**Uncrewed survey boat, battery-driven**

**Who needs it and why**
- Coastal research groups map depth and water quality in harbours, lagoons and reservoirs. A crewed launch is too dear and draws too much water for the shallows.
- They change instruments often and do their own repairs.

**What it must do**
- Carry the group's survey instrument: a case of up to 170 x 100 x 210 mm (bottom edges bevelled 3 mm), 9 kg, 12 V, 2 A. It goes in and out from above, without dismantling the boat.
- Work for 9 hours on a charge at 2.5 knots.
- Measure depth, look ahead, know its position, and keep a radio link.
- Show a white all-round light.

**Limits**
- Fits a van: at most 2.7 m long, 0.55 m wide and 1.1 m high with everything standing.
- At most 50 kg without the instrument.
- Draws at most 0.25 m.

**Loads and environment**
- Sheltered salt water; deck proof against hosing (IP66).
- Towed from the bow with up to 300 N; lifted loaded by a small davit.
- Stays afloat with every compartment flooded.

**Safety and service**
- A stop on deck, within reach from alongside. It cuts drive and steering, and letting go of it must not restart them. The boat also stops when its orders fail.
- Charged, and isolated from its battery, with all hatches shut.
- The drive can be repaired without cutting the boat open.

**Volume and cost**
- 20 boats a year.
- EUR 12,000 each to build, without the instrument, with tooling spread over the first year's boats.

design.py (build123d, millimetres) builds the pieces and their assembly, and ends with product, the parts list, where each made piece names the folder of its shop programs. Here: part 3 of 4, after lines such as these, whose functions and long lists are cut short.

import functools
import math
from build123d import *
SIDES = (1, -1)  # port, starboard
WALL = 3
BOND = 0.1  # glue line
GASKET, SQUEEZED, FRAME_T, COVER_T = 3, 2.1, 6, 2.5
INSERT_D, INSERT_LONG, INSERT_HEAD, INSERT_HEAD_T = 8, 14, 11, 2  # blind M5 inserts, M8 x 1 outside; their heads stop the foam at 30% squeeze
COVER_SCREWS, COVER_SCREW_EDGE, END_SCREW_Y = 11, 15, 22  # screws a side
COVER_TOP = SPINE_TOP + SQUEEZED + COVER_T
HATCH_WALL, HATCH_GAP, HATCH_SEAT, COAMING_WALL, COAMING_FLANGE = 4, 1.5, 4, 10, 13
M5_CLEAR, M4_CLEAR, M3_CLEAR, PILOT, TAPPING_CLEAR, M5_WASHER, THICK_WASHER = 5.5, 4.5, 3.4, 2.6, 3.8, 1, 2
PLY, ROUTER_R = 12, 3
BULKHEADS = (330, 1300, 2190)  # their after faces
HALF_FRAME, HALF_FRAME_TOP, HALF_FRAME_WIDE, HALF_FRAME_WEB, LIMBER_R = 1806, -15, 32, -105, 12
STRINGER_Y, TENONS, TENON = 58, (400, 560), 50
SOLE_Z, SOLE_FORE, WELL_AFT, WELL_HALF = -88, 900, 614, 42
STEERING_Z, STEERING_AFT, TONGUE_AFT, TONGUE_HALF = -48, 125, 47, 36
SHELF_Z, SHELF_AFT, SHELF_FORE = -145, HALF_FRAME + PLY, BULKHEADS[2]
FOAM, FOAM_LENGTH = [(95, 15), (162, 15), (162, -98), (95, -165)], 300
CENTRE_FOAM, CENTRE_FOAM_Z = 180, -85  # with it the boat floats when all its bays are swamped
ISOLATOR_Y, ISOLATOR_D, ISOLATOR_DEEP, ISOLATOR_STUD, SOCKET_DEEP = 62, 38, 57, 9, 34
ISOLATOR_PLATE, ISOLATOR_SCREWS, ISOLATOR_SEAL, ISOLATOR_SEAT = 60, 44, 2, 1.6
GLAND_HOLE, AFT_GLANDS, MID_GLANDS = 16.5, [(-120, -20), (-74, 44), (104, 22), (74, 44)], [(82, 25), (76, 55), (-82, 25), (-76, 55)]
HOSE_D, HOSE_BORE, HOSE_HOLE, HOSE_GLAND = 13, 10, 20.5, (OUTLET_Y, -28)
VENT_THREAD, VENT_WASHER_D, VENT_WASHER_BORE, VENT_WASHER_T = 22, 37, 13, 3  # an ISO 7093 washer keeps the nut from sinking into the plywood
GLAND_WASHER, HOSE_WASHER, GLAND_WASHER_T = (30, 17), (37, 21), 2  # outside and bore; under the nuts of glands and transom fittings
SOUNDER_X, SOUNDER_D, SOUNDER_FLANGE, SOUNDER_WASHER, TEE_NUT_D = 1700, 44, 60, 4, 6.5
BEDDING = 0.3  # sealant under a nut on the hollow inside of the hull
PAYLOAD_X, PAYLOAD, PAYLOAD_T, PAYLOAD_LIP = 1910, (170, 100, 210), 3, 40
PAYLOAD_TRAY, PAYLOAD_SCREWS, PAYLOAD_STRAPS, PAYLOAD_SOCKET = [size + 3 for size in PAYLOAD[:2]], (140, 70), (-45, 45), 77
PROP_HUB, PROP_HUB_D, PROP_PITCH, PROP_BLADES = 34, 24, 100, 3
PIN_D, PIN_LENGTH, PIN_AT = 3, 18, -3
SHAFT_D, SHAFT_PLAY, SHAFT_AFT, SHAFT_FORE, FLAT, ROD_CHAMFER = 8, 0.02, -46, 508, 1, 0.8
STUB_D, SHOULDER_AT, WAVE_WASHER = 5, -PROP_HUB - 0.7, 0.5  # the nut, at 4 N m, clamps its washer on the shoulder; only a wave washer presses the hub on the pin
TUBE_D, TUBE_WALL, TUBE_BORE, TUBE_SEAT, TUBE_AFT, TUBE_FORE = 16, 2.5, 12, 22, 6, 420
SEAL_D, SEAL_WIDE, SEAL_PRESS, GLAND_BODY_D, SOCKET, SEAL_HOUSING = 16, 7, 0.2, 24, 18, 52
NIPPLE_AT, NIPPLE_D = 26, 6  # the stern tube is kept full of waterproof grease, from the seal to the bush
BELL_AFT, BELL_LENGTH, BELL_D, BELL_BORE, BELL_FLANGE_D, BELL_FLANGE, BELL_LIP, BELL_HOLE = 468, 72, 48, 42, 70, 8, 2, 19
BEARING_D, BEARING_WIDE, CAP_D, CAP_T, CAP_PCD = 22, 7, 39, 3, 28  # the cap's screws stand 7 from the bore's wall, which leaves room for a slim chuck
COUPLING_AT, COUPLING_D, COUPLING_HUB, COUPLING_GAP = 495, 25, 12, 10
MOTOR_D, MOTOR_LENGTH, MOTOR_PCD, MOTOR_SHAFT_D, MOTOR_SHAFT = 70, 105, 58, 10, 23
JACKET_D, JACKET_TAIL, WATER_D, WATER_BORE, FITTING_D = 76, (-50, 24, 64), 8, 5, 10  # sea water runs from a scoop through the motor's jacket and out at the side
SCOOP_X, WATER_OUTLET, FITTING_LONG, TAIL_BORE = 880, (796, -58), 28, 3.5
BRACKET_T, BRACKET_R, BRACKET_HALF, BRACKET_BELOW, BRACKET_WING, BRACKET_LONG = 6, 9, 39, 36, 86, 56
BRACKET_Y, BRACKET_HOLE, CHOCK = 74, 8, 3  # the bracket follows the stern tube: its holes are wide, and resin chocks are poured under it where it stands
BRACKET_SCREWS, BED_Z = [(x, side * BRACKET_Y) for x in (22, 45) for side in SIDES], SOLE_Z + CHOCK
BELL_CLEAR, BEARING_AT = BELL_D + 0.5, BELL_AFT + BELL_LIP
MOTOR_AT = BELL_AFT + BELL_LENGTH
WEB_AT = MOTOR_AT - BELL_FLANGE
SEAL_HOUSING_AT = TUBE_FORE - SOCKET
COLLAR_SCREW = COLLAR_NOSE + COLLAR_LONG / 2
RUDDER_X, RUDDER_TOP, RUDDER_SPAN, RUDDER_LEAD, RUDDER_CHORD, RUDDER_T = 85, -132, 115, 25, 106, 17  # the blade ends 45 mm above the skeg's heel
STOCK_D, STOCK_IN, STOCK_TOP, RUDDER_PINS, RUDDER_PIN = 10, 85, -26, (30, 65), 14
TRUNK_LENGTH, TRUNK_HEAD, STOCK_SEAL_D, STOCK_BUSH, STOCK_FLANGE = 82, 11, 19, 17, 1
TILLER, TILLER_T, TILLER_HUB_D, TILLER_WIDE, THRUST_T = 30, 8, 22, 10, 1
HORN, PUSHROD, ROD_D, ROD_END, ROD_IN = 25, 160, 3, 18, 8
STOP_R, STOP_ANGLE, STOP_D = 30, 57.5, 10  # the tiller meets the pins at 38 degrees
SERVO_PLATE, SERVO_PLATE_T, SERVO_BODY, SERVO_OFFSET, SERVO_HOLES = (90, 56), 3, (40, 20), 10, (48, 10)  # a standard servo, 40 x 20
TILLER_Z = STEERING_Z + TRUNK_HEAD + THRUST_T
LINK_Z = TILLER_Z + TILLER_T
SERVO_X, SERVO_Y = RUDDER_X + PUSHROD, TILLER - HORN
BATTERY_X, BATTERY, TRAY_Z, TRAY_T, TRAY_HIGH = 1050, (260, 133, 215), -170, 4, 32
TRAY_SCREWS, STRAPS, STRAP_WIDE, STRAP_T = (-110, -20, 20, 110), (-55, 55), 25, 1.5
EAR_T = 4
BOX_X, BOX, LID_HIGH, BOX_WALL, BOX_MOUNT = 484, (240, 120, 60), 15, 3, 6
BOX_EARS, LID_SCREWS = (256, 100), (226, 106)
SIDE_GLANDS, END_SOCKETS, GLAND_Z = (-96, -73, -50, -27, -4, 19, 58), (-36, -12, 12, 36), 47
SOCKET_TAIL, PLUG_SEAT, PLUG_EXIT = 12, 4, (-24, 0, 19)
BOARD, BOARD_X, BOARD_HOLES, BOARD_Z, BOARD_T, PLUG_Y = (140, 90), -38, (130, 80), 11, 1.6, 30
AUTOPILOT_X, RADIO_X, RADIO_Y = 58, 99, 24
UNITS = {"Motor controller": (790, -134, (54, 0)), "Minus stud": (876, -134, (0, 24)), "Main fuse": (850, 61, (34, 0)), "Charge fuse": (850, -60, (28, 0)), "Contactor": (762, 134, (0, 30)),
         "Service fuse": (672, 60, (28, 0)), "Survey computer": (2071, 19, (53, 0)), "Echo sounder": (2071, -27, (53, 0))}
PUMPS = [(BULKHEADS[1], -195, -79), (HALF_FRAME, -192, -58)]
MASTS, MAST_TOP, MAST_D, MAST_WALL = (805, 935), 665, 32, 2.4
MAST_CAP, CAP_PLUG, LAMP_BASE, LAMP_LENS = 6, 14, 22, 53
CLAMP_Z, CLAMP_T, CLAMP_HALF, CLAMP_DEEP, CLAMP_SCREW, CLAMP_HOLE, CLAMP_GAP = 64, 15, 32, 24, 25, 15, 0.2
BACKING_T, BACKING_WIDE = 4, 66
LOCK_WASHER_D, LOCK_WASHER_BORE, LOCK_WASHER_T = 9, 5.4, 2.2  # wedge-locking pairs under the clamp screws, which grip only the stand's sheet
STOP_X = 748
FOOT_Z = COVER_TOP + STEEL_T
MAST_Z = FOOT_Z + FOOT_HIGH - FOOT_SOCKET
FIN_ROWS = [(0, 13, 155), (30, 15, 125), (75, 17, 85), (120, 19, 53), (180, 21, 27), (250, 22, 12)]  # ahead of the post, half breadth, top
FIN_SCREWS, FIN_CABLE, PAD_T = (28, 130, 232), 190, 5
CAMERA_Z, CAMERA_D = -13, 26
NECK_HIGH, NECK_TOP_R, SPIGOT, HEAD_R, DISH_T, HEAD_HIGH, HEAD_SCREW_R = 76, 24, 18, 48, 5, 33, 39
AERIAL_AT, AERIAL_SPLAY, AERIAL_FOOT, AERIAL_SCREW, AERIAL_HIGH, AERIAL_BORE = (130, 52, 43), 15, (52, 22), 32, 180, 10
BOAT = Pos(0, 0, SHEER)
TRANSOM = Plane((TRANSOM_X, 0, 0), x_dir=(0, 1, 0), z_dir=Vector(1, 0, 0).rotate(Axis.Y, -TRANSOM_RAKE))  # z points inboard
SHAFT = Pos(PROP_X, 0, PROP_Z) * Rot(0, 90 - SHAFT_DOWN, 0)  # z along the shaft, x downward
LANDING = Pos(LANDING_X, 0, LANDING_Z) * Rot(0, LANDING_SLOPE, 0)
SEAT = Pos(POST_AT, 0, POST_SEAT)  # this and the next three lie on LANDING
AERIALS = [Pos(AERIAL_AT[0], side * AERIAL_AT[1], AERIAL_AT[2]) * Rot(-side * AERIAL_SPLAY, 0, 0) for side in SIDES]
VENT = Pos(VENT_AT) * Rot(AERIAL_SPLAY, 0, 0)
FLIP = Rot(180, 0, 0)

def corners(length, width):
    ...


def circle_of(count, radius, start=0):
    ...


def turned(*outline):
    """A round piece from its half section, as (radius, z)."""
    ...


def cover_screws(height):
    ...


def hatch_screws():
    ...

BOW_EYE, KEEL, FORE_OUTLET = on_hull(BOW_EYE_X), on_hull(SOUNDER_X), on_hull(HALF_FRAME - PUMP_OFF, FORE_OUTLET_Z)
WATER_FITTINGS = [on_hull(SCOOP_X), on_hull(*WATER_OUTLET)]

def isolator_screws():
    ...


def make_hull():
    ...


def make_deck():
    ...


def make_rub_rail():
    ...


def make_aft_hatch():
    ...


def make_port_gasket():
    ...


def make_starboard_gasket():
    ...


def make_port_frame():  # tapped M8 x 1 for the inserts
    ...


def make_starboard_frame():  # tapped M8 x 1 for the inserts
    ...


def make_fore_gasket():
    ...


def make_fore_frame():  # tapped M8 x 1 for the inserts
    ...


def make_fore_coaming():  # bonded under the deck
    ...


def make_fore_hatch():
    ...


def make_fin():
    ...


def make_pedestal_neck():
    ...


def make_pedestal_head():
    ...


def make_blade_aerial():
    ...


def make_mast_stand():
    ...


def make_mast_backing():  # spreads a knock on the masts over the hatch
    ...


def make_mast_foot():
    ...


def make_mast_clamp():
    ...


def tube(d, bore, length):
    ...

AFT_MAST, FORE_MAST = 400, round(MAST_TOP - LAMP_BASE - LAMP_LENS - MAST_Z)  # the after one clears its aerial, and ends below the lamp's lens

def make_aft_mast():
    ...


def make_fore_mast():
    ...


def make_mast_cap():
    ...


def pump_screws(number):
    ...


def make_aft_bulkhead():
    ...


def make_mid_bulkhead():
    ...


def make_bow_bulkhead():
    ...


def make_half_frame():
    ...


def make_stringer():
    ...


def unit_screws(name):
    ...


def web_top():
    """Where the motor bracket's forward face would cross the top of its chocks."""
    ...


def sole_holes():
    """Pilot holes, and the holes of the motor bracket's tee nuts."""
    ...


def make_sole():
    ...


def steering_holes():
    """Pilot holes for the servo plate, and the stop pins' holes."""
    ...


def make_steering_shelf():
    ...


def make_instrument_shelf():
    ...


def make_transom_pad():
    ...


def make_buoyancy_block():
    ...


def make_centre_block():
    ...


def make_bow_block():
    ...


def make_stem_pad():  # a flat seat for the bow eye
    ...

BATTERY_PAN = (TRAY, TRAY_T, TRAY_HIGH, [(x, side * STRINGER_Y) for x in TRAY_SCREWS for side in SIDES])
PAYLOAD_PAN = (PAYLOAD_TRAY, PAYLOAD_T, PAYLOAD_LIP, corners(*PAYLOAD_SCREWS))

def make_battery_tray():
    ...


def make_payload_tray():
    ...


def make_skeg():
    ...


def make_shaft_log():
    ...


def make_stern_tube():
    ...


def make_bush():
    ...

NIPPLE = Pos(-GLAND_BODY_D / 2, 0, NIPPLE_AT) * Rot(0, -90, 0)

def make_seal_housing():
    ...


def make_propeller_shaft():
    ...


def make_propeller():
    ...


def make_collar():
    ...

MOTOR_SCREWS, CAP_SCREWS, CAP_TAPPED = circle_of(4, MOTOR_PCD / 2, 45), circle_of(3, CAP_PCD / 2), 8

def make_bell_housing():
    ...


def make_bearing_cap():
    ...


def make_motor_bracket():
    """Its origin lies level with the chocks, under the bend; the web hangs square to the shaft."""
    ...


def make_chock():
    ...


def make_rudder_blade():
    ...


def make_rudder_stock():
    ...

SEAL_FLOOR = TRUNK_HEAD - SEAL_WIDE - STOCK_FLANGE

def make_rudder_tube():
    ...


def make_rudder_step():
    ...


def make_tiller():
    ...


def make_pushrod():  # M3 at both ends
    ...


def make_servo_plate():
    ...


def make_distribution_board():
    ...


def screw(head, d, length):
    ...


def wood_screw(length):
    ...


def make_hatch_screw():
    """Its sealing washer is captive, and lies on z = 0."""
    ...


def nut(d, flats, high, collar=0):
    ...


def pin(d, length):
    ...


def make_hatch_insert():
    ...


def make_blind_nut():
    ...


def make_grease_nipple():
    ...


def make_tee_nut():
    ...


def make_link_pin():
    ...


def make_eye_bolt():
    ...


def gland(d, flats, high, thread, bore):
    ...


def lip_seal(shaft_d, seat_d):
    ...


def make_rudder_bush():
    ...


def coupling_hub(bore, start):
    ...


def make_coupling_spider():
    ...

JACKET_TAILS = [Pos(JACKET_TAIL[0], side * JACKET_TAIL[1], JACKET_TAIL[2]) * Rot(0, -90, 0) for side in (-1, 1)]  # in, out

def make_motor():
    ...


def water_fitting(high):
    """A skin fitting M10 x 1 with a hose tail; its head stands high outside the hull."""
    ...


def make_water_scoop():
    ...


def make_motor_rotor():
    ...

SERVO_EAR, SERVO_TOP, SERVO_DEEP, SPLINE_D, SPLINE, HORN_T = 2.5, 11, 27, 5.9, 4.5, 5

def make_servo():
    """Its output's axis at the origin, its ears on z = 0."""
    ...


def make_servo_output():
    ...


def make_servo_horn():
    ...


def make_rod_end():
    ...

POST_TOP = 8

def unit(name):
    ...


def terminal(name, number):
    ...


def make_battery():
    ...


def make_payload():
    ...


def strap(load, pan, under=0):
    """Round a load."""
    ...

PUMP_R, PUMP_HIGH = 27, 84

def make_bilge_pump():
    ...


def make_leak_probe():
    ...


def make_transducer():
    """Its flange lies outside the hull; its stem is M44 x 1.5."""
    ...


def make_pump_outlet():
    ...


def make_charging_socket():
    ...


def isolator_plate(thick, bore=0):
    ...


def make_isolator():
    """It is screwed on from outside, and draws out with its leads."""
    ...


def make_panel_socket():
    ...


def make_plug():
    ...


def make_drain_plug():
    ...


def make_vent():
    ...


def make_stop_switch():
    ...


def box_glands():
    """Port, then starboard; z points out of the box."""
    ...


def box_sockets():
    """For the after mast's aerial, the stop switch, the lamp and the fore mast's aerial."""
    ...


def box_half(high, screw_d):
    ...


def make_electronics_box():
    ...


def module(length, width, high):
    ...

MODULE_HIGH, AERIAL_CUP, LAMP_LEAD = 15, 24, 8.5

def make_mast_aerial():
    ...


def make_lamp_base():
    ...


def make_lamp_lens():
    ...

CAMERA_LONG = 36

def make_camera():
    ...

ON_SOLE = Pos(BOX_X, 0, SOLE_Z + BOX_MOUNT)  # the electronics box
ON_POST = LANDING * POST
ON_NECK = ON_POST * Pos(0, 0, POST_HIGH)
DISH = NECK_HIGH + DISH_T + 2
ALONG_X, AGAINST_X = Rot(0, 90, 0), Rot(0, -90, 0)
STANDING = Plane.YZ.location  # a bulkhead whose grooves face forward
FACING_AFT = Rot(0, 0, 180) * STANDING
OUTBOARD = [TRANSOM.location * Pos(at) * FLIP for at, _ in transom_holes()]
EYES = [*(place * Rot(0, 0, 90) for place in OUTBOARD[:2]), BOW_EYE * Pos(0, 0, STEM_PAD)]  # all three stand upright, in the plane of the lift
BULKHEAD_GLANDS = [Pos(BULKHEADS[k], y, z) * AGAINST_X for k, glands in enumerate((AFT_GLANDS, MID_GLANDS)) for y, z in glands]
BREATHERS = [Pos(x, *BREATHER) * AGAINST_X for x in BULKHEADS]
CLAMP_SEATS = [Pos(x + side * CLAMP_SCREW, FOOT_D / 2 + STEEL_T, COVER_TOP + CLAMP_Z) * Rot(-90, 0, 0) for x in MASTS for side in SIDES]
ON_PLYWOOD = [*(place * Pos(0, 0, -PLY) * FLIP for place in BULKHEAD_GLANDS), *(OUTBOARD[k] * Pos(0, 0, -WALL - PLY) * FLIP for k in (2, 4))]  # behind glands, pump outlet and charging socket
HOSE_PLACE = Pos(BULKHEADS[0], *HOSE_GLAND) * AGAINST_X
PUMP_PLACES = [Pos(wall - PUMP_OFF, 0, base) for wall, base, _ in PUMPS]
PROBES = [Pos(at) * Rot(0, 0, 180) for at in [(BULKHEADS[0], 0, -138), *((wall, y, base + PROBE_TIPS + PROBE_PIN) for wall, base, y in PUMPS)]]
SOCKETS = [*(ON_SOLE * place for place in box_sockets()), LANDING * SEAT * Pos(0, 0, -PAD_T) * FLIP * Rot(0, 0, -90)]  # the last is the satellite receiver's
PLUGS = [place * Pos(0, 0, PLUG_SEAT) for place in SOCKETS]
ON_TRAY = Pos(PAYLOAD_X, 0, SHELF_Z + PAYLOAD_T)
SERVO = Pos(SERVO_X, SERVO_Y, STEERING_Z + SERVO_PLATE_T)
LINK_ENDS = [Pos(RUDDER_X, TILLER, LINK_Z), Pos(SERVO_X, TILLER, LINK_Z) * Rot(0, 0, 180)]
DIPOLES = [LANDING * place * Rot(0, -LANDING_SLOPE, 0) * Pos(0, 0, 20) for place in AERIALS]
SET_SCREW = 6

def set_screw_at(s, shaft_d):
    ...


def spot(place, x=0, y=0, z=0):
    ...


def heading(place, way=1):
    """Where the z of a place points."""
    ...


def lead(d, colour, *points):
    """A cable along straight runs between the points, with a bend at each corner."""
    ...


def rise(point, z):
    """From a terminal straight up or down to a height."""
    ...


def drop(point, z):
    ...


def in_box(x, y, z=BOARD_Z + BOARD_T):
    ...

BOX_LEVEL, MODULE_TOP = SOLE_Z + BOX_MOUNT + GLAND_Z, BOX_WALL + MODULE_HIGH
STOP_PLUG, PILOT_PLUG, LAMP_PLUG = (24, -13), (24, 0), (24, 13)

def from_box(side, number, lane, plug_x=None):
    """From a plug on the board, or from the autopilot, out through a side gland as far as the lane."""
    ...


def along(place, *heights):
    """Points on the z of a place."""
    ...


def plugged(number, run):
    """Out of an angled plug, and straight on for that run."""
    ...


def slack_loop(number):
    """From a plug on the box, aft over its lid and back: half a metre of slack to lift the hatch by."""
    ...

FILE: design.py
def service_leads():
    wall, (aft_y, aft_z) = BULKHEADS[0], AFT_GLANDS[0]
    probes, coax_x = [spot(place, 5, 0, 16) for place in PROBES], RADIO_X - 7
    return [
        lead(3.5, "black", *from_box(-1, 0, -aft_y - 2), (wall + 34, aft_y + 2, aft_z), (wall - 45, aft_y + 2, aft_z), (240, -85, aft_z), (240, -85, -85), (305, -40, -85), (305, SERVO_Y, -68), spot(SERVO, SERVO_BODY[0] / 2 - SERVO_OFFSET, 0, -23)),
        lead(3, "white", *from_box(-1, 1, -aft_y + 2), (wall + 34, aft_y - 2, aft_z), (wall - 45, aft_y - 2, aft_z), (225, -100, aft_z), (225, -100, -95), *drop(probes[0], -95)),
        lead(3, "white", *from_box(-1, 2, 150), (470, -150, 8), (700, -124, 14), (900, -88, 16), (1000, -86, -15), (1240, -86, -15), *drop(probes[1], -70)),
        lead(4, "brown", *from_box(1, 2, 146), (470, 146, 4), (700, 118, 4), (830, 116, 4), (980, 86, 4), (1200, 86, 4), (1215, -8, -20), *drop(spot(PUMP_PLACES[0], 0, -8, PUMP_HIGH), -60)),
        lead(4, "black", *from_box(1, 5, 110), (690, 110, -35), (715, 128, -12), *drop(terminal("Contactor", 2), -12)),
        lead(4, "grey", *rise(in_box(AUTOPILOT_X - 12, -26, MODULE_TOP), BOX_LEVEL), *from_box(-1, 5, 116)[1:], (640, -116, -35), (700, -148, -16), *drop(terminal("Motor controller", 6), -16)),
        # In the box
        *(lead(3, "black", *rise(in_box(coax_x, END_SOCKETS[k], MODULE_TOP), BOX_LEVEL), spot(SOCKETS[k], z=-SOCKET_TAIL)) for k in (0, 3)),
        *(lead(4, colour, *rise(in_box(*plug), BOX_LEVEL), spot(SOCKETS[k], z=-SOCKET_TAIL)) for k, colour, plug in ((1, "yellow", STOP_PLUG), (2, "white", LAMP_PLUG))),
        lead(4, "grey", *rise(in_box(*PILOT_PLUG), BOX_LEVEL - 4), *drop(in_box(AUTOPILOT_X - 6, 0, MODULE_TOP), BOX_LEVEL - 4)),
        *(lead(4, "grey", *rise(in_box(AUTOPILOT_X + 8, side * 8, MODULE_TOP), BOX_LEVEL - 8), *drop(in_box(RADIO_X, side * 20, MODULE_TOP), BOX_LEVEL - 8)) for side in SIDES),
        # To the aft hatch
        lead(3, "black", *slack_loop(0), (770, -24, 50), *drop(Vector(MASTS[0], 0, MAST_Z + AERIAL_CUP - 3), 50)),
        lead(4, "yellow", *slack_loop(1), (715, -6, 34), *drop(Vector(STOP_X, 0, COVER_TOP - 42), 34)),
        lead(4, "white", *slack_loop(2), (760, 18, 50), (880, -2, 50), (MASTS[1] - 26, -1.5, 66), (MASTS[1] + 2, -1.5, 66), (MASTS[1] + 2, -1.5, MAST_Z + 1), *rise(Vector(MASTS[1] + LAMP_LEAD, 0, MAST_Z + 17), MAST_Z + FORE_MAST - CAP_PLUG)),
        lead(3, "black", *slack_loop(3), (790, 26, 50), (MASTS[1] - 30, 8, 66), *drop(Vector(MASTS[1] - 1, 2.5, MAST_Z + AERIAL_CUP - 3), 66)),
    ]


def forward_leads():
    computer, sounder = (functools.partial(terminal, name) for name in ("Survey computer", "Echo sounder"))
    payload = [spot(ON_TRAY, side * PAYLOAD_SOCKET, 0, PAYLOAD[2] + POST_TOP) for side in SIDES]
    seat, camera = LANDING * SEAT, LANDING * SEAT * Pos(FIN_CABLE, 0)

    def through(number, aside=0):
        y, z = MID_GLANDS[number]
        return [(BULKHEADS[1] + run, y + aside, z) for run in (-70, 120)]

    def bight(x, y):
        """It hangs beside the computer, so that the fore hatch lifts."""
        return [(x, y, 50), (x, y, -85), (x + 34, y, -85), (x + 34, y, 45)]

    return [
        lead(5, "blue", *from_box(1, 4, 124), (520, 124, -8), (680, 98, 5), (800, 92, 5), (900, 82, 25), *through(0), (1990, 82, 25), (2005, 52, 42), *drop(computer(0), 42)),
        lead(4, "brown", *from_box(1, 3, 134), (495, 134, -2), (690, 108, 5), (800, 104, 5), (900, 92, 44), (1150, 92, 44), *through(1, 2.2), (1480, 78, 40), (1700, 50, 36), (1740, -8, 10), *drop(spot(PUMP_PLACES[1], 0, -8, PUMP_HIGH), -40)),
        lead(4, "green", *from_box(1, 6, 100), (600, 100, -10), (680, 84, 5), (790, 82, 5), (890, 84, 40), (1150, 84, 44), *through(1, -2.2), (1980, 73.8, 55), (2020, 30, 60), *drop(computer(1), 60)),
        lead(3, "white", *from_box(-1, 3, 138), (490, -138, 16), (700, -112, 22), (900, -84.3, 25), *through(2, -2.3), (1720, -84.3, 25), *drop(spot(PROBES[2], 5, 0, 16), -90)),
        lead(5, "orange", *from_box(-1, 4, 127), (510, -127, 24), (700, -98, 30), (900, -88, 44), (1150, -88, 44), *through(3), (1740, -20, 98), *drop(payload[1], 98)),
        lead(4, "black", *from_box(-1, 6, 102), (600, -102, 0), (700, -98, 16), (890, -78, 25), *through(2, 2), (1700, -76, 25), (1990, -76, 25), (1990, -76, 70), (1900, -62, 84), (1862, -48, 95), *plugged(4, 24)[::-1]),
        lead(4, "black", spot(SOCKETS[4], z=-SOCKET_TAIL), spot(seat, z=20), spot(ON_POST, z=50), spot(ON_NECK, z=DISH)),
        lead(4, "black", spot(ON_POST, FIN_ROWS[-1][0] - CAMERA_LONG, 0, CAMERA_Z), *along(camera, 26, -45), (2062, 45, 74), *bight(2062, 74), *drop(computer(3), 45)),
        *(lead(3, "black", *along(place, 0, -70), (2015, side * 34, 92), *bight(2030, side * 62), *drop(computer(k), 36)) for place, side, k in zip(DIPOLES, SIDES, (2, 5))),
        lead(4, "green", *rise(payload[0], 104), *drop(computer(4), 104)),
        lead(4, "grey", *rise(sounder(0), -12), (2101, -42, 10), (2101, -42, 36), *drop(computer(6), 36)),
        lead(5, "black", *along(KEEL, -44, -130), (1760, -66, -40), (2000, -66, -8), *drop(sounder(1), -8)),
    ]


def hoses():
    tails = [place * Pos(0, 12, PUMP_HIGH + 16) for place in PUMP_PLACES]
    scoop, outlet = (place * Pos(0, 0, -FITTING_LONG) for place in WATER_FITTINGS)
    water_in, water_out = (SHAFT * Pos(0, 0, MOTOR_AT) * place for place in JACKET_TAILS)
    return [
        lead(HOSE_D, "clear", *along(tails[0], 0, 50), (1205, 84, -15), (975, 84, -15), (900, 180, -12), (470, 180, -12), (390, *HOSE_GLAND), (170, *HOSE_GLAND), *along(OUTBOARD[2], -90, -46)),
        lead(HOSE_D, "clear", *along(tails[1], 0, 82), spot(FORE_OUTLET, z=-46)),
        lead(WATER_D, "clear", *along(scoop, 0, -60), (868, -30, -42), *along(water_in, 36, 0)),
        lead(WATER_D, "clear", *along(water_out, 0, 38), *along(outlet, -40, 0)),
    ]


if __name__ == "__main__":

    def each(piece, *places):
        return [BOAT * place * piece for place in places]

    def on_shaft(s):
        return SHAFT * Pos(0, 0, s)

    def unit_at(name):
        x, y, _ = UNITS[name]
        return BOAT * Pos(x, y, SOLE_Z if x < SOLE_FORE else SHELF_Z) * unit(name)

    unit_screw_places = [Pos(x, y, (SOLE_Z if x < SOLE_FORE else SHELF_Z) + EAR_T) for name in UNITS for x, y in unit_screws(name)]
    hatch_places = [LANDING * Pos(at) for at in hatch_screws()]
    hatch_seats = [*cover_screws(SQUEEZED + COVER_T), *(place * Pos(0, 0, SQUEEZED + HATCH_SEAT) for place in hatch_places)]
    assembly = Compound(children=[
        BOAT * make_hull(),  # Hull-1
        BOAT * make_deck(),  # Deck-1
        BOAT * make_rub_rail(),  # Rub rail-1
        BOAT * make_port_frame(),  # Port frame-1
        BOAT * make_starboard_frame(),  # Starboard frame-1
        BOAT * make_port_gasket(),  # Port gasket-1
        BOAT * make_starboard_gasket(),  # Starboard gasket-1
        BOAT * make_aft_hatch(),  # Aft hatch-1
        BOAT * LANDING * make_fore_coaming(),  # Fore coaming-1
        BOAT * LANDING * Pos(0, 0, -WALL - FRAME_T) * make_fore_frame(),  # Fore frame-1
        BOAT * LANDING * make_fore_gasket(),  # Fore gasket-1
        BOAT * LANDING * make_fore_hatch(),  # Fore hatch-1
        *each(make_hatch_insert(), *cover_screws(0), *(place * Pos(0, 0, BOND) for place in hatch_places)),  # Hatch insert
        *each(make_hatch_screw(), *hatch_seats),  # Hatch screw
        BOAT * ON_POST * make_fin(),  # Fin-1
        BOAT * ON_NECK * make_pedestal_neck(),  # Pedestal neck-1
        BOAT * ON_NECK * Pos(0, 0, DISH - 2) * make_pedestal_head(),  # Pedestal head-1
        BOAT * ON_NECK * Pos(0, 0, DISH) * turned((0, 0), (29, 0), (29, 12), (25, 16), (0, 16)),  # Satellite receiver-1
        BOAT * ON_POST * Pos(FIN_ROWS[-1][0], 0, CAMERA_Z) * ALONG_X * make_camera(),  # Camera-1
        *each(make_blade_aerial(), *(LANDING * place for place in AERIALS)),  # Blade aerial
        *each(pin(AERIAL_BORE - 2 * BOND, AERIAL_HIGH - 40), *DIPOLES),  # Dipole
        *each(make_vent(), LANDING * VENT, *BREATHERS),  # Vent
        *each(tube(VENT_WASHER_D, VENT_WASHER_BORE, VENT_WASHER_T), *(place * Pos(0, 0, -PLY) * FLIP for place in BREATHERS)),  # Vent washer
        *each(nut(12, 18, 6), LANDING * VENT * Pos(0, 0, -2 * PAD_T) * FLIP, *(place * Pos(0, 0, -PLY - VENT_WASHER_T) * FLIP for place in BREATHERS)),  # Vent nut
        BOAT * Pos(0, 0, COVER_TOP - COVER_T - BACKING_T) * make_mast_backing(),  # Mast backing-1
        BOAT * Pos(0, 0, COVER_TOP) * make_mast_stand(),  # Mast stand-1
        *each(make_mast_foot(), *(Pos(x, 0, FOOT_Z) for x in MASTS)),  # Mast foot
        *each(make_mast_clamp(), *(Pos(x, 0, COVER_TOP + CLAMP_Z) for x in MASTS)),  # Mast clamp
        *each(tube(LOCK_WASHER_D, LOCK_WASHER_BORE, LOCK_WASHER_T), *CLAMP_SEATS),  # Lock washer
        *each(screw("button", 5, 12), *(place * Pos(0, 0, LOCK_WASHER_T) for place in CLAMP_SEATS)),  # Clamp screw
        *each(make_mast_aerial(), *(Pos(x, 0, MAST_Z) for x in MASTS)),  # Mast aerial
        BOAT * Pos(MASTS[0], 0, MAST_Z) * make_aft_mast(),  # Aft mast-1
        BOAT * Pos(MASTS[1], 0, MAST_Z) * make_fore_mast(),  # Fore mast-1
        BOAT * Pos(MASTS[0], 0, MAST_Z + AFT_MAST) * make_mast_cap(),  # Mast cap-1
        BOAT * Pos(MASTS[1], 0, MAST_Z + FORE_MAST) * make_lamp_base(),  # Lamp base-1
        BOAT * Pos(MASTS[1], 0, MAST_Z + FORE_MAST + LAMP_BASE) * make_lamp_lens(),  # Lamp lens-1
        BOAT * Pos(STOP_X, 0, COVER_TOP) * make_stop_switch(),  # Stop switch-1
        *each(tube(*GLAND_WASHER, GLAND_WASHER_T), *ON_PLYWOOD),  # Gland washer
        *each(nut(16, 24, 8), *(Pos(x, 0, COVER_TOP - COVER_T - BACKING_T * (x in MASTS)) * FLIP for x in (*MASTS, STOP_X)), *(place * Pos(0, 0, GLAND_WASHER_T) for place in ON_PLYWOOD),
              OUTBOARD[5] * Pos(0, 0, -WALL) * FLIP, FORE_OUTLET * Pos(0, 0, -WALL - BEDDING) * FLIP),  # Thin nut
        BOAT * Pos(BULKHEADS[0] + PLY, 0, 0) * STANDING * make_aft_bulkhead(),  # Aft bulkhead-1
        BOAT * Pos(BULKHEADS[1], 0, 0) * FACING_AFT * make_mid_bulkhead(),  # Mid bulkhead-1
        BOAT * Pos(BULKHEADS[2], 0, 0) * FACING_AFT * make_bow_bulkhead(),  # Bow bulkhead-1
        BOAT * Pos(HALF_FRAME, 0, 0) * FACING_AFT * make_half_frame(),  # Half frame-1
        *each(make_stringer(), *(Pos(0, side * STRINGER_Y, 0) * Rot(90, 0, 0) for side in SIDES)),  # Stringer
        BOAT * Pos(0, 0, SOLE_Z) * make_sole(),  # Sole-1
        BOAT * Pos(0, 0, STEERING_Z) * make_steering_shelf(),  # Steering shelf-1
        BOAT * Pos(0, 0, SHELF_Z) * make_instrument_shelf(),  # Instrument shelf-1
        BOAT * TRANSOM.location * Pos(0, 0, WALL + PLY) * make_transom_pad(),  # Transom pad-1
        BOAT * BOW_EYE * make_bow_block(),  # Bow block-1
        BOAT * BOW_EYE * Pos(0, 0, -WALL - PLY) * FLIP * make_blind_nut(),  # Blind nut-1
        BOAT * BOW_EYE * make_stem_pad(),  # Stem pad-1
        *each(make_buoyancy_block(), *(Pos(x, 0, 0) * Rot(0, 0, turn) for x in (BULKHEADS[1] - FOAM_LENGTH / 2, BULKHEADS[1] + PLY + FOAM_LENGTH / 2) for turn in (0, 180))),  # Buoyancy block
        BOAT * Pos(BULKHEADS[1] + PLY + FOAM_LENGTH / 2, 0, CENTRE_FOAM_Z) * make_centre_block(),  # Centre block-1
        *each(make_eye_bolt(), *EYES),  # Eye bolt
        *each(tube(16, 8.4, 1.6), *(place * Pos(0, 0, -WALL - PLY) * FLIP for place in EYES[:2])),  # Washer
        *each(nut(8, 13, 6.8, 2.4), *(place * Pos(0, 0, -WALL - PLY - 1.6) * FLIP for place in EYES[:2])),  # Lock nut
        *each(make_pump_outlet(), OUTBOARD[2], FORE_OUTLET),  # Pump outlet
        BOAT * WATER_FITTINGS[0] * make_water_scoop(),  # Water scoop-1
        BOAT * WATER_FITTINGS[1] * water_fitting(3),  # Water outlet-1
        *each(nut(FITTING_D, 16, 5), *(place * Pos(0, 0, -WALL - BOND) * FLIP for place in WATER_FITTINGS)),  # Fitting nut
        BOAT * OUTBOARD[3] * make_isolator(),  # Isolator-1
        BOAT * OUTBOARD[3] * isolator_plate(ISOLATOR_SEAL, ISOLATOR_D + 1),  # Isolator seal-1
        BOAT * OUTBOARD[4] * make_charging_socket(),  # Charging socket-1
        BOAT * OUTBOARD[5] * make_drain_plug(),  # Drain plug-1
        BOAT * HOSE_PLACE * gland(20, 24, 28, 24, HOSE_D + 0.5),  # Hose gland-1
        BOAT * HOSE_PLACE * Pos(0, 0, -PLY) * FLIP * tube(*HOSE_WASHER, GLAND_WASHER_T),  # Hose washer-1
        BOAT * HOSE_PLACE * Pos(0, 0, -PLY - GLAND_WASHER_T) * FLIP * nut(20, 30, 10),  # Gland nut-1
        *each(gland(16, 19, 25, 22, 9.5), *BULKHEAD_GLANDS),  # Bulkhead gland
        BOAT * make_skeg(),  # Skeg-1
        BOAT * make_shaft_log(),  # Shaft log-1
        BOAT * on_shaft(TUBE_AFT) * make_stern_tube(),  # Stern tube-1
        BOAT * on_shaft(TUBE_AFT) * make_bush(),  # Bush-1
        BOAT * on_shaft(SEAL_HOUSING_AT) * make_seal_housing(),  # Seal housing-1
        BOAT * on_shaft(SEAL_HOUSING_AT) * NIPPLE * make_grease_nipple(),  # Grease nipple-1
        BOAT * on_shaft(SEAL_HOUSING_AT + SEAL_HOUSING - SEAL_WIDE) * lip_seal(SHAFT_D, SEAL_D),  # Lip seal-1
        BOAT * SHAFT * make_propeller_shaft(),  # Propeller shaft-1
        BOAT * SHAFT * make_propeller(),  # Propeller-1
        BOAT * on_shaft(PIN_AT) * ALONG_X * Pos(0, 0, -PIN_LENGTH / 2) * pin(PIN_D, PIN_LENGTH),  # Drive pin-1
        BOAT * on_shaft(-PROP_HUB - WAVE_WASHER) * tube(16, 8.4, WAVE_WASHER),  # Wave washer-1
        BOAT * on_shaft(SHOULDER_AT - THICK_WASHER) * FLIP * nut(STUB_D, 8, 4.7, 1.5),  # Propeller nut-1

        *each(make_collar(), on_shaft(BEARING_AT) * FLIP, on_shaft(BEARING_AT + BEARING_WIDE)),  # Collar
        BOAT * on_shaft(BELL_AFT) * make_bell_housing(),  # Bell housing-1
        BOAT * on_shaft(BEARING_AT) * tube(BEARING_D, 12.6, BEARING_WIDE),  # Bearing outer ring-1
        BOAT * on_shaft(BEARING_AT) * tube(12.5, SHAFT_D, BEARING_WIDE),  # Bearing inner ring-1
        BOAT * on_shaft(BEARING_AT + BEARING_WIDE) * make_bearing_cap(),  # Bearing cap-1
        *each(screw("cap", 3, 10), *(on_shaft(BEARING_AT + BEARING_WIDE + CAP_T) * Pos(at) for at in CAP_SCREWS)),  # Cap screw
        BOAT * on_shaft(COUPLING_AT) * coupling_hub(SHAFT_D, 0),  # Shaft hub-1
        BOAT * on_shaft(COUPLING_AT + COUPLING_HUB) * make_coupling_spider(),  # Coupling spider-1
        BOAT * on_shaft(COUPLING_AT + 2 * COUPLING_HUB + COUPLING_GAP) * FLIP * coupling_hub(MOTOR_SHAFT_D, 45),  # Motor hub-1
        *each(screw("set", 4, SET_SCREW), *(set_screw_at(s, SHAFT_D) for s in (BEARING_AT - COLLAR_SCREW, BEARING_AT + BEARING_WIDE + COLLAR_SCREW, COUPLING_AT + COUPLING_HUB / 2)),
              set_screw_at(COUPLING_AT + 1.5 * COUPLING_HUB + COUPLING_GAP, MOTOR_SHAFT_D), Pos(RUDDER_X + STOCK_D / 2 - FLAT + SET_SCREW, 0, TILLER_Z + TILLER_T / 2) * ALONG_X),  # Set screw
        BOAT * on_shaft(MOTOR_AT) * make_motor(),  # Motor-1
        BOAT * on_shaft(MOTOR_AT) * make_motor_rotor(),  # Motor rotor-1
        BOAT * Pos(web_top(), 0, BED_Z) * make_motor_bracket(),  # Motor bracket-1
        *each(make_chock(), *(Pos(web_top(), side * BRACKET_Y, SOLE_Z) for side in SIDES)),  # Chock
        *each(screw("cap", 5, 20), *(on_shaft(WEB_AT - BRACKET_T) * Pos(at) * FLIP for at in MOTOR_SCREWS)),  # Motor screw
        *each(make_tee_nut(), *(Pos(x, y, SOLE_Z - PLY) for x, y in sole_holes()[1])),  # Tee nut
        *each(tube(15, 5.3, THICK_WASHER), *(Pos(x, y, BED_Z + BRACKET_T) for x, y in sole_holes()[1]), on_shaft(SHOULDER_AT) * FLIP),  # Thick washer
        *each(screw("cap", 5, 25), *(Pos(x, y, BED_Z + BRACKET_T + THICK_WASHER) for x, y in sole_holes()[1])),  # Bracket screw
        BOAT * make_rudder_step(),  # Rudder step-1
        BOAT * Pos(RUDDER_X, 0, STEERING_Z) * make_rudder_tube(),  # Rudder tube-1
        *each(make_rudder_bush(), Pos(RUDDER_X, 0, STEERING_Z - TRUNK_LENGTH), Pos(RUDDER_X, 0, STEERING_Z + SEAL_FLOOR) * FLIP),  # Rudder bush
        BOAT * Pos(RUDDER_X, 0, STEERING_Z + TRUNK_HEAD - SEAL_WIDE) * lip_seal(STOCK_D, STOCK_SEAL_D),  # Rudder seal-1
        BOAT * Pos(RUDDER_X, 0, RUDDER_TOP) * make_rudder_blade(),  # Rudder blade-1
        BOAT * Pos(RUDDER_X, 0, RUDDER_TOP - STOCK_IN) * make_rudder_stock(),  # Rudder stock-1
        *each(pin(PIN_D, RUDDER_PIN), *(Pos(RUDDER_X, RUDDER_PIN / 2, RUDDER_TOP - z) * Rot(90, 0, 0) for z in RUDDER_PINS)),  # Rudder pin
        BOAT * Pos(RUDDER_X, 0, TILLER_Z - THRUST_T) * tube(TILLER_HUB_D, STOCK_D + 0.2, THRUST_T),  # Thrust washer-1
        BOAT * Pos(RUDDER_X, 0, TILLER_Z) * make_tiller(),  # Tiller-1
        *each(pin(STOP_D, 30), *(Pos(x, y, STEERING_Z - PLY) for x, y in steering_holes()[1])),  # Stop pin
        BOAT * Pos(SERVO_X - SERVO_OFFSET, SERVO_Y, STEERING_Z) * make_servo_plate(),  # Servo plate-1
        BOAT * SERVO * make_servo(),  # Servo-1
        BOAT * SERVO * Pos(0, 0, SERVO_TOP) * make_servo_output(),  # Servo output-1
        BOAT * Pos(SERVO_X, SERVO_Y, LINK_Z - HORN_T) * make_servo_horn(),  # Servo horn-1
        *each(screw("cap", 3, 6), *(SERVO * Pos(x - SERVO_OFFSET, y, SERVO_EAR) for x, y in corners(*SERVO_HOLES)), Pos(SERVO_X, SERVO_Y, LINK_Z)),  # Servo screw
        BOAT * LINK_ENDS[0] * Pos(ROD_END - ROD_IN, 0, 2.6) * ALONG_X * make_pushrod(),  # Pushrod-1
        *each(make_rod_end(), *(place * Pos(0, 0, 2.6) for place in LINK_ENDS)),  # Rod end
        *each(nut(3, 5.5, 2.4), *(place * Pos(ROD_END, 0, 2.6) * ALONG_X * Rot(0, 0, 30) for place in LINK_ENDS)),  # Rod nut
        *each(make_link_pin(), *LINK_ENDS),  # Link pin
        BOAT * Pos(BATTERY_X, 0, TRAY_Z) * make_battery_tray(),  # Battery tray-1
        *each(wood_screw(20), *(Pos(BATTERY_X + x, side * STRINGER_Y, TRAY_Z + TRAY_T) for x in TRAY_SCREWS for side in SIDES)),  # Tray screw
        BOAT * Pos(BATTERY_X, 0, TRAY_Z + TRAY_T) * make_battery(),  # Battery-1
        *each(strap(BATTERY, BATTERY_PAN), *(Pos(BATTERY_X + x, 0, TRAY_Z) for x in STRAPS)),  # Battery strap
        BOAT * Pos(PAYLOAD_X, 0, SHELF_Z) * make_payload_tray(),  # Payload tray-1
        *each(wood_screw(12), *(ON_TRAY * Pos(at) for at in corners(*PAYLOAD_SCREWS))),  # Shelf screw
        BOAT * ON_TRAY * make_payload(),  # Survey instrument-1
        *each(strap(PAYLOAD, PAYLOAD_PAN, PLY), *(Pos(PAYLOAD_X + x, 0, SHELF_Z) for x in PAYLOAD_STRAPS)),  # Payload strap
        unit_at("Motor controller"),  # Motor controller-1
        unit_at("Contactor"),  # Contactor-1
        unit_at("Main fuse"),  # Main fuse-1
        unit_at("Service fuse"),  # Service fuse-1
        unit_at("Charge fuse"),  # Charge fuse-1
        unit_at("Minus stud"),  # Minus stud-1
        unit_at("Survey computer"),  # Survey computer-1
        unit_at("Echo sounder"),  # Echo sounder-1
        *each(make_bilge_pump(), *PUMP_PLACES),  # Bilge pump
        *each(make_leak_probe(), *PROBES),  # Leak probe
        BOAT * KEEL * make_transducer(),  # Transducer-1
        BOAT * KEEL * Pos(0, 0, -WALL) * FLIP * tube(SOUNDER_FLANGE, SOUNDER_D, SOUNDER_WASHER),  # Transducer washer-1
        BOAT * KEEL * Pos(0, 0, 0.5 - WALL - SOUNDER_WASHER) * FLIP * nut(SOUNDER_D, SOUNDER_FLANGE, 12),  # Transducer nut-1
        *each(screw("pan", 3.5, 13), *unit_screw_places, *(Pos(x, y, STEERING_Z + SERVO_PLATE_T) for x, y in steering_holes()[0]),
              *(Pos(pump[0] - EAR_T, y, z) * AGAINST_X for k, pump in enumerate(PUMPS) for y, z in pump_screws(k)), *(LANDING * SEAT * Pos(x, 0, -PAD_T) * FLIP for x in FIN_SCREWS)),  # Short screw
        *each(screw("pan", 3.5, 19), *(ON_SOLE * Pos(x, y, EAR_T) for x, y in corners(*BOX_EARS)), *(ON_NECK * Pos(x, y, NECK_HIGH) * FLIP for x, y in circle_of(3, HEAD_SCREW_R)),
              *(LANDING * place * Pos(side * AERIAL_SCREW, 0, -2 * PAD_T) * FLIP for place in AERIALS for side in SIDES),
              *(TRANSOM.location * Pos(y, z, -ISOLATOR_SEAT - EAR_T) * FLIP for y, z in isolator_screws())),  # Long screw
        *each(tube(14, 4, BOX_MOUNT), *(ON_SOLE * Pos(x, y, -BOX_MOUNT) for x, y in corners(*BOX_EARS))),  # Rubber mount
        BOAT * ON_SOLE * make_electronics_box(),  # Electronics box-1
        BOAT * ON_SOLE * Pos(0, 0, BOX[2] + LID_HIGH) * FLIP * box_half(LID_HIGH, M4_CLEAR),  # Box lid-1
        *each(screw("cap", 4, 25), *(ON_SOLE * Pos(x, y, BOX[2] + LID_HIGH) for x, y in corners(*LID_SCREWS))),  # Lid screw
        *each(gland(12, 15, 22, 8, 6.5), *(ON_SOLE * place for place in box_glands())),  # Box gland
        *each(make_panel_socket(), *SOCKETS),  # Panel socket
        BOAT * SOCKETS[4] * Pos(0, 0, -PAD_T) * FLIP * nut(12, 18, 6),  # Socket nut-1
        *each(make_plug(), *PLUGS),  # Plug
        BOAT * ON_SOLE * Pos(BOARD_X, 0, BOARD_Z) * make_distribution_board(),  # Distribution board-1
        *each(screw("pan", 2.9, 9.5), *(ON_SOLE * Pos(BOARD_X + x, y, BOARD_Z + BOARD_T) for x, y in corners(*BOARD_HOLES))),  # Board screw
        BOAT * ON_SOLE * Pos(AUTOPILOT_X, 0, BOX_WALL) * module(44, 70, MODULE_HIGH),  # Autopilot-1
        BOAT * ON_SOLE * Pos(RADIO_X, -RADIO_Y, BOX_WALL) * module(24, 44, MODULE_HIGH),  # Radio modem-1
        BOAT * ON_SOLE * Pos(RADIO_X, RADIO_Y, BOX_WALL) * module(22, 40, MODULE_HIGH),  # Manual receiver-1
    ])

    def made(name, material, finish, **more):
        return {name: {"folder": name.lower().replace(" ", "_"), "material": material, "finish": finish, **more}}

    def bought(name, what, finish, grams=None, material=None, threads=()):
        given = {"bought": what, "finish": finish, "grams": grams, "material": material, "threads": list(threads)}
        return {name: {key: value for key, value in given.items() if value}}

    def thread(male, d, pitch, start, end):
        return {"male": male, "d": d, "pitch": pitch, "from": list(start), "to": list(end)}

    def some(name, first, last=None):
        """Copies first to last, or 1 to first."""
        return [f"{name}-{k}" for k in (range(first, last + 1) if last else range(1, first + 1))]

    def put(copies, way=(0, 0, 1), travel=300):
        return {"put": [copies] if isinstance(copies, str) else copies, "from": list(way), "travel": travel}

    def joined(how, base, *copies):
        return [[copy, base, how] for copy in copies]

    BLUE, STEEL, ALLOY, SHEET, PLYWOOD = "#17497f paint", "stainless steel 316", "aluminium 6061-T6", "aluminium 5052-H32", "plywood"
    AHEAD, ASTERN, BELOW = heading(SHAFT), heading(SHAFT, -1), (0, 0, -1)
    ABOVE_SHAFT, INBOARD = heading(SHAFT * AGAINST_X), heading(TRANSOM.location)
    COUPLING, MOTOR = "jaw coupling D25 L34, bores 8 and 10", "water-cooled brushless motor 12 V 350 W 2400 rpm with Hall sensors and thermistor"
    SERVO_NAME, LAMP = "waterproof servo 40 x 20, 180 degrees of travel, 6 V, 3.9 N m and 4.5 A at stall, 0.2 s for 60 degrees, metal gears, 25T", "all-round white LED navigation lamp 12 V 1 W"
    STRAP = "webbing strap 25 mm with cam buckle"
    BEARING, BLADE_FUSE = "stainless deep-groove ball bearing 608-2RS, 8 x 22 x 7", "covered blade fuse holder with 15 A fuse"
    SIDE, SPINE_SCREWS, UNIT_SCREWS = COVER_SCREWS, 2 * COVER_SCREWS + 4, 2 * len(UNITS)
    SPINE_ROWS, FORE_ROW = ((1, SIDE), (SIDE + 1, 2 * SIDE), (2 * SIDE + 1, SPINE_SCREWS)), (SPINE_SCREWS + 1, SPINE_SCREWS + len(hatch_places))

    product = {
        "name": "Sargan uncrewed survey boat",
        "yearly": 20,
        "pieces": {
            **made("Hull", "ASA", "#10151d paint"), **made("Deck", "ASA", BLUE), **made("Aft hatch", SHEET, BLUE), **made("Fore hatch", "PA12", "#1a4f94 paint"), **made("Fore coaming", "PA12", "grey plastic"),
            **made("Port frame", SHEET, "aluminium"), **made("Starboard frame", SHEET, "aluminium"), **made("Fore frame", SHEET, "aluminium"),
            **{k: v for name in ("Port gasket", "Starboard gasket", "Fore gasket") for k, v in made(name, "foam", "black rubber").items()},  # closed-cell EPDM, self-adhesive
            **made("Fin", "PA12", "#15181f paint"), **made("Pedestal neck", "PA12", "#123c78 paint"), **made("Pedestal head", "PA12", "#123c78 paint"), **made("Blade aerial", "PA12", "white paint"),
            **made("Mast stand", STEEL, "stainless steel"), **made("Mast backing", SHEET, "aluminium"), **made("Mast foot", ALLOY, "aluminium"), **made("Mast clamp", ALLOY, "aluminium"),
            **made("Aft mast", "PVC", "#b4c2cf plastic"), **made("Fore mast", "PVC", "#b4c2cf plastic"), **made("Mast cap", "PVC", "#b4c2cf plastic"),
            **{k: v for name in ("Aft bulkhead", "Mid bulkhead", "Bow bulkhead", "Half frame", "Stringer", "Sole", "Steering shelf", "Instrument shelf", "Transom pad") for k, v in made(name, PLYWOOD, PLYWOOD).items()},
            **made("Buoyancy block", "foam", "#e6dfa8 plastic"), **made("Centre block", "foam", "#e6dfa8 plastic"),
            **made("Bow block", "PA12", "grey plastic"), **made("Stem pad", "PA12", "#10151d paint"), **made("Shaft log", "PA12", "grey plastic"), **made("Rudder step", "PA12", "grey plastic"),
            **made("Skeg", "PA12", "#10151d paint"), **made("Rudder blade", "PA12", "#10151d paint"), **made("Propeller", "phosphor bronze", "bronze"),
            **made("Stern tube", STEEL, "stainless steel"), **made("Seal housing", STEEL, "stainless steel"), **made("Rudder tube", STEEL, "stainless steel"), **made("Bush", "acetal (POM)", "white plastic"),
            **made("Propeller shaft", STEEL, "stainless steel"), **made("Rudder stock", STEEL, "stainless steel"), **made("Collar", STEEL, "stainless steel"), **made("Pushrod", STEEL, "stainless steel"),
            **made("Bell housing", ALLOY, "aluminium"), **made("Bearing cap", SHEET, "aluminium"), **made("Motor bracket", SHEET, "aluminium"),
            **made("Tiller", ALLOY, "aluminium"), **made("Servo plate", SHEET, "aluminium"), **made("Battery tray", SHEET, "aluminium"), **made("Payload tray", SHEET, "aluminium"),
            **made("Distribution board", "FR4", "green plastic"),
            **{name: {"bought": size, "finish": "stainless steel", "material": STEEL} for name, size in {
                "Clamp screw": "ISO7380 M5x12", "Motor screw": "ISO4762 M5x20", "Bracket screw": "ISO4762 M5x25", "Propeller nut": "ISO7040 M5", "Wave washer": "DIN137 M8", "Cap screw": "ISO4762 M3x10",
                "Servo screw": "ISO4762 M3x6", "Lid screw": "ISO4762 M4x25", "Set screw": "ISO4026 M4x6", "Short screw": "TAPPING 3.5x13", "Long screw": "TAPPING 3.5x19",
                "Board screw": "TAPPING 2.9x9.5", "Tray screw": "WOOD 4x20", "Shelf screw": "WOOD 4x12",
                "Thin nut": "ISO4035 M16x1.5", "Vent nut": "ISO4035 M12x1.5", "Socket nut": "ISO4035 M12x1.5", "Fitting nut": "ISO4035 M10x1", "Gland nut": "ISO4035 M20x1.5",
                "Lock nut": "ISO7040 M8", "Rod nut": "ISO4032 M3", "Washer": "ISO7089 M8", "Drive pin": "ISO2338 3x18", "Rudder pin": "ISO2338 3x14", "Stop pin": "ISO2338 10x30"}.items()},
            **bought("Bearing outer ring", BEARING, "stainless steel", 8, STEEL), **bought("Bearing inner ring", BEARING, "stainless steel", 4, STEEL),
            **bought("Hatch screw", "button-head sealing screw M5 x 16, A4, with captive nylon washer", BLUE, 3, STEEL, [thread(True, 5, 0.8, (0, 0, 0), (0, 0, M5_WASHER - 16))]),
            **bought("Hatch insert", "blind threaded insert with head, M5 inside, M8 x 1 outside, A4", "stainless steel", 4, STEEL,
                     [thread(True, INSERT_D, 1, (0, 0, 0), (0, 0, -INSERT_LONG)), thread(False, 5, 0.8, (0, 0, INSERT_HEAD_T), (0, 0, 1.5 - INSERT_LONG))]),
            **bought("Thick washer", "thick washer DIN 7349, 5.3 x 15 x 2, A4", "stainless steel", 2.5, STEEL),
            **bought("Lock washer", "wedge-locking washer pair M5, 5.4 x 9 x 2.2, A4", "stainless steel", 0.6, STEEL),
            **bought("Vent washer", "large washer ISO 7093 M12, 13 x 37 x 3, A4", "stainless steel", 22, STEEL),
            **bought("Gland washer", "flat washer 17 x 30 x 2, A4", "stainless steel", 7.7, STEEL), **bought("Hose washer", "flat washer 21 x 37 x 2, A4", "stainless steel", 11.7, STEEL),
            **bought("Chock", "pourable epoxy chocking resin", "#d9822b plastic", 5, "resin"),
            **bought("Blind nut", "closed bonding nut M8 on a 30 mm plate, A4", "stainless steel", 23, STEEL, [thread(False, 8, 1.25, (0, 0, 0), (0, 0, 15))]),
            **bought("Grease nipple", "grease nipple DIN 71412 A, M6, A4", "stainless steel", 3, STEEL, [thread(True, NIPPLE_D, 1, (0, 0, 0), (0, 0, -5.5))]),
            **bought("Rub rail", "boat edge trim, U profile 15 x 12 for a 6 mm flange, by the metre", "#d5dcea rubber", 750, "rubber EPDM"),
            **bought("Box gland", "GLAND M12", "grey plastic"),
            **bought("Bulkhead gland", "cable gland M16 x 1.5 with a 22 mm thread, O-ring and an insert for one or two cables, IP68", "grey plastic", 12, "PA6", [thread(True, 16, 1.5, (0, 0, 0), (0, 0, -22))]),
            **bought("Hose gland", "cable gland M20 x 1.5 with a 24 mm thread and O-ring, for 10 to 14 mm, IP68", "grey plastic", 18, "PA6", [thread(True, 20, 1.5, (0, 0, 0), (0, 0, -24))]),
            **bought("Eye bolt", "eye bolt M8 x 30, A4", "stainless steel", 60, STEEL, [thread(True, 8, 1.25, (0, 0, 0), (0, 0, -30))]),
            **bought("Tee nut", "tee nut M5 x 9, A4", "stainless steel", 4, STEEL, [thread(False, 5, 0.8, (0, 0, -1.2), (0, 0, 9))]),
            **bought("Link pin", "shoulder screw 4 x 5, M3", "stainless steel", 2, STEEL, [thread(True, 3, 0.5, (0, 0, 0), (0, 0, -5))]),
            **bought("Rod end", "rod end M3 with a 4 mm eye", "black plastic", 1, "acetal (POM)", [thread(False, 3, 0.5, (ROD_END, 0, 0), (ROD_END - ROD_IN - 2, 0, 0))]),
            **bought("Thrust washer", "PTFE thrust washer 10 x 22 x 1", "white plastic", 1, "PTFE"),
            **bought("Lip seal", "double-lip shaft seal 8 x 16 x 7", "black rubber", 2, "rubber NBR"),
            **bought("Rudder seal", "double-lip shaft seal 10 x 19 x 7", "black rubber", 3, "rubber NBR"),
            **bought("Rudder bush", "flanged plain bearing 10 x 12 x 17, flange 18 x 1, bore E10 once pressed in", "white plastic", 1, "acetal (POM)"),
            **bought("Isolator seal", "flat gasket 60 x 60 x 2 for the isolator", "black rubber", 5, "rubber EPDM"),
            **bought("Rubber mount", "rubber isolating spacer 14 x 4 x 6", "black rubber", 1, "rubber NR"),
            **bought("Shaft hub", COUPLING, "aluminium", 17, ALLOY, [thread(False, 4, 0.7, (-COUPLING_D / 2, 0, COUPLING_HUB / 2), (-SHAFT_D / 2, 0, COUPLING_HUB / 2))]),
            **bought("Motor hub", COUPLING, "aluminium", 16, ALLOY, [thread(False, 4, 0.7, (-COUPLING_D / 2, 0, COUPLING_HUB / 2), (-MOTOR_SHAFT_D / 2, 0, COUPLING_HUB / 2))]),
            **bought("Coupling spider", COUPLING, "red plastic", 3, "TPU"),
            **bought("Motor", MOTOR, "black paint", 1650, threads=[thread(False, 5, 0.8, (x, y, 0), (x, y, 12)) for x, y in MOTOR_SCREWS]),
            **bought("Motor rotor", MOTOR, "steel", 550),
            **bought("Servo", SERVO_NAME, "black plastic", 66),
            **bought("Servo output", SERVO_NAME, "steel", 4, threads=[thread(False, 3, 0.5, (0, 0, SPLINE), (0, 0, SPLINE - 7))]),
            **bought("Servo horn", "servo horn 25T, 25 mm", "aluminium", 4, ALLOY, [thread(False, 3, 0.5, (0, HORN, HORN_T), (0, HORN, 0))]),
            **bought("Battery", "LiFePO4 battery 12.8 V 90 Ah with carry handle, 100 A protection board and thermistor", "dark grey plastic", 10500),
            **bought("Battery strap", STRAP, "black fabric", 60, "fabric"), **bought("Payload strap", STRAP, "black fabric", 60, "fabric"),
            "Survey instrument": {"bought": "the user's survey instrument in its case, up to 170 x 100 x 210, 9 kg and 12 V 2 A", "finish": "yellow paint", "prop": True},
            **bought("Motor controller", "brushless motor controller 12 V 80 A, reversing, Hall and thermistor inputs, with heat sink", "black paint", 380),
            **bought("Contactor", "contactor 12 V 100 A, normally open, coil 0.3 A", "black plastic", 220),
            **bought("Isolator", "front-mounted battery isolator switch with key, 12 V 100 A, IP67", "black plastic", 160),
            **bought("Main fuse", "MIDI fuse holder with 80 A fuse", "black plastic", 60),
            **bought("Service fuse", BLADE_FUSE, "black plastic", 20), **bought("Charge fuse", BLADE_FUSE, "black plastic", 20),
            **bought("Charging socket", "panel socket M16 x 1.5, two poles, 15 A, with O-ring and cap, IP68", "black plastic", 25, "PA6", [thread(True, 16, 1.5, (0, 0, 0), (0, 0, -26))]),
            **bought("Minus stud", "insulated power post M8, 150 A", "black plastic", 60),
            **bought("Survey computer", "fanless computer 12 V 12 W with mobile-network modem", "dark grey paint", 850),
            **bought("Echo sounder", "echo sounder module 200 kHz, 12 V 3 W", "grey paint", 350),
            **bought("Transducer", "low-profile through-hull depth transducer 200 kHz, stem M44 x 1.5", "black plastic", 250, "PVC", [thread(True, SOUNDER_D, 1.5, (0, 0, 0), (0, 0, -40))]),
            **bought("Transducer nut", "hull nut M44 x 1.5", "black plastic", 22, "PA6", [thread(False, SOUNDER_D, 1.5, (0, 0, 0), (0, 0, 12))]),
            **bought("Transducer washer", "rubber washer 44 x 60 x 4", "black rubber", 6, "rubber EPDM"),
            **bought("Water scoop", "cooling water pick-up M10 x 1 with 5 mm hose tail", "stainless steel", 16, STEEL, [thread(True, FITTING_D, 1, (0, 0, 0), (0, 0, -14))]),
            **bought("Water outlet", "skin fitting M10 x 1 with 5 mm hose tail", "stainless steel", 12, STEEL, [thread(True, FITTING_D, 1, (0, 0, 0), (0, 0, -14))]),
            **bought("Panel socket", "keyed panel socket M12 with O-ring, four-pole or coaxial insert, IP67", "stainless steel", 14, STEEL,
                     [thread(True, 12, 1.5, (0, 0, 0), (0, 0, -SOCKET_TAIL)), thread(True, 12, 1, (0, 0, PLUG_SEAT), (0, 0, PLUG_SEAT + 9))]),
            **bought("Plug", "keyed angled plug M12 with coupling nut, four-pole or coaxial insert, IP67", "black plastic", 15, "PA6", [thread(False, 12, 1, (0, 0, 0), (0, 0, 9))]),
            **bought("Bilge pump", "bilge pump 12 V 2 A, 10 l/min, 0.5 bar, low strainer, with 10 mm hose tail and side bracket", "red plastic", 260),
            **bought("Leak probe", "two-pin leak probe", "yellow plastic", 8, "ABS"),
            **bought("Pump outlet", "skin fitting M16 x 1.5 with hose tail and non-return valve", "stainless steel", 45, STEEL, [thread(True, 16, 1.5, (0, 0, 0), (0, 0, -28))]),
            **bought("Drain plug", "drain socket M16 x 1.5 with plug and seal", "black plastic", 10, "PA6", [thread(True, 16, 1.5, (0, 0, 0), (0, 0, -13))]),
            **bought("Vent", "membrane vent M12 x 1.5 with a 22 mm thread and O-ring, IP68", "white plastic", 8, "PA6", [thread(True, 12, 1.5, (0, 0, 0), (0, 0, -VENT_THREAD))]),
            **bought("Stop switch", "mushroom stop switch 16 mm, latching, normally closed, 3 A, with panel seal, IP67", "black plastic", 35, threads=[thread(True, 16, 1.5, (0, 0, 0), (0, 0, -14))]),
            **bought("Electronics box", "polycarbonate enclosure 240 x 120 x 60, IP66, drilled to order", "light grey plastic", 270, "PC",
                     [*(thread(False, 4, 0.7, (x, y, BOX[2]), (x, y, BOX[2] - LID_HIGH)) for x, y in corners(*LID_SCREWS)), *(thread(False, 12, 1.5, spot(p), spot(p, 0, 0, -BOX_WALL)) for p in box_glands() + box_sockets())]),
            **bought("Box lid", "clear lid 240 x 120 x 15 with seal", "clear", 140, "PC"),
            **bought("Autopilot", "autopilot 5 V 2 W with inertial sensors", "black plastic", 40, "ABS"),
            **bought("Radio modem", "telemetry radio modem 868 MHz, 5 V 2 W", "blue plastic", 25, "ABS"),
            **bought("Manual receiver", "radio-control receiver 2.4 GHz, 5 V 0.5 W", "black plastic", 15, "ABS"),
            **bought("Satellite receiver", "GNSS aerial and receiver with compass, 5 V 0.5 W", "black plastic", 50, "ABS"),
            **bought("Camera", "flush-mount camera 26 mm, IP68, 12 V 2 W", "black plastic", 45, "ABS"),
            **bought("Mast aerial", "collinear aerial element with base, 868 MHz and 2.4 GHz, 380 mm", "brass", 70, "ABS"),
            **bought("Dipole", "sleeved dipole aerial 10 x 140", "black plastic", 14, "ABS"),
            **bought("Lamp base", LAMP, "#14233f plastic", 30, "ABS"), **bought("Lamp lens", LAMP, "#c3d0dc plastic", 15, "PC"),
        },
        "bodies": {
            "hull": ["Hull-1"],
            "shaft": ["Propeller shaft-1", "Propeller-1", "Drive pin-1", "Wave washer-1", "Thick washer-5", "Propeller nut-1", *some("Collar", 2), *some("Set screw", 4), "Bearing inner ring-1", "Shaft hub-1", "Coupling spider-1", "Motor hub-1", "Motor rotor-1"],
            "rudder": ["Rudder blade-1", "Rudder stock-1", *some("Rudder pin", 2), "Tiller-1", "Set screw-5", "Link pin-1"],
            "horn": ["Servo output-1", "Servo horn-1", "Servo screw-5", "Link pin-2"],
            "pushrod": ["Pushrod-1", *some("Rod end", 2), *some("Rod nut", 2)],
        },
        # Glue is methacrylate on the shells, and thickened epoxy on plywood, tubes and pins.
        # Skeg, shaft log and fore coaming are bonded to the shells with elastic marine polyurethane, 1 mm thick, on primer.
        # The drive pin is a slip fit, shut in by the propeller's slot.
        # Shelves, frames and bulkheads are set in fillets of epoxy, and the flanges' glue closes the tips of the bulkheads' nibs.
        # The hatch inserts go in with jointing compound, which keeps their steel off the aluminium
        # Set screws, link pins and the screws of motor, bearing cap, bracket and servo take medium thread locker
        "joins": [
            *joined("glue", "Hull-1", "Deck-1", "Rub rail-1", "Aft bulkhead-1", "Mid bulkhead-1", "Bow bulkhead-1", "Half frame-1", *some("Stringer", 2), "Sole-1", "Steering shelf-1", "Instrument shelf-1",
                    "Transom pad-1", "Bow block-1", "Stem pad-1", "Skeg-1", "Shaft log-1", "Rudder step-1"),
            *joined("glue", "Deck-1", "Rub rail-1", "Port frame-1", "Starboard frame-1", "Fore coaming-1", "Port gasket-1", "Starboard gasket-1", "Mid bulkhead-1", "Bow bulkhead-1", "Aft bulkhead-1"),
            *joined("glue", "Fore coaming-1", "Fore frame-1", "Fore gasket-1"), *joined("glue", "Port gasket-1", "Starboard gasket-1"),
            *joined("glue", "Bow block-1", "Blind nut-1"), *joined("glue", "Instrument shelf-1", "Half frame-1", "Bow bulkhead-1"), *joined("glue", "Sole-1", *some("Chock", 2)),
            *(join for base in ("Sole-1", "Aft bulkhead-1", "Mid bulkhead-1") for join in joined("glue", base, *some("Stringer", 2))),
            *joined("glue", "Aft bulkhead-1", "Sole-1", "Steering shelf-1", "Leak probe-1"), *joined("glue", "Half frame-1", "Leak probe-3"),
            *joined("glue", "Mid bulkhead-1", *some("Buoyancy block", 4), "Centre block-1", "Leak probe-2"),
            *joined("glue", "Stern tube-1", "Skeg-1", "Shaft log-1", "Seal housing-1"), *joined("glue", "Rudder tube-1", "Rudder step-1", "Steering shelf-1"),
            *joined("glue", "Steering shelf-1", *some("Stop pin", 2)), *joined("glue", "Rudder stock-1", "Rudder blade-1", *some("Rudder pin", 2)),
            # Propeller, collar, rudder blade and tiller keep the pressed bushes and seals from creeping out
            *joined("press", "Stern tube-1", "Bush-1"), *joined("press", "Seal housing-1", "Lip seal-1"), *joined("press", "Rudder tube-1", *some("Rudder bush", 2), "Rudder seal-1"),
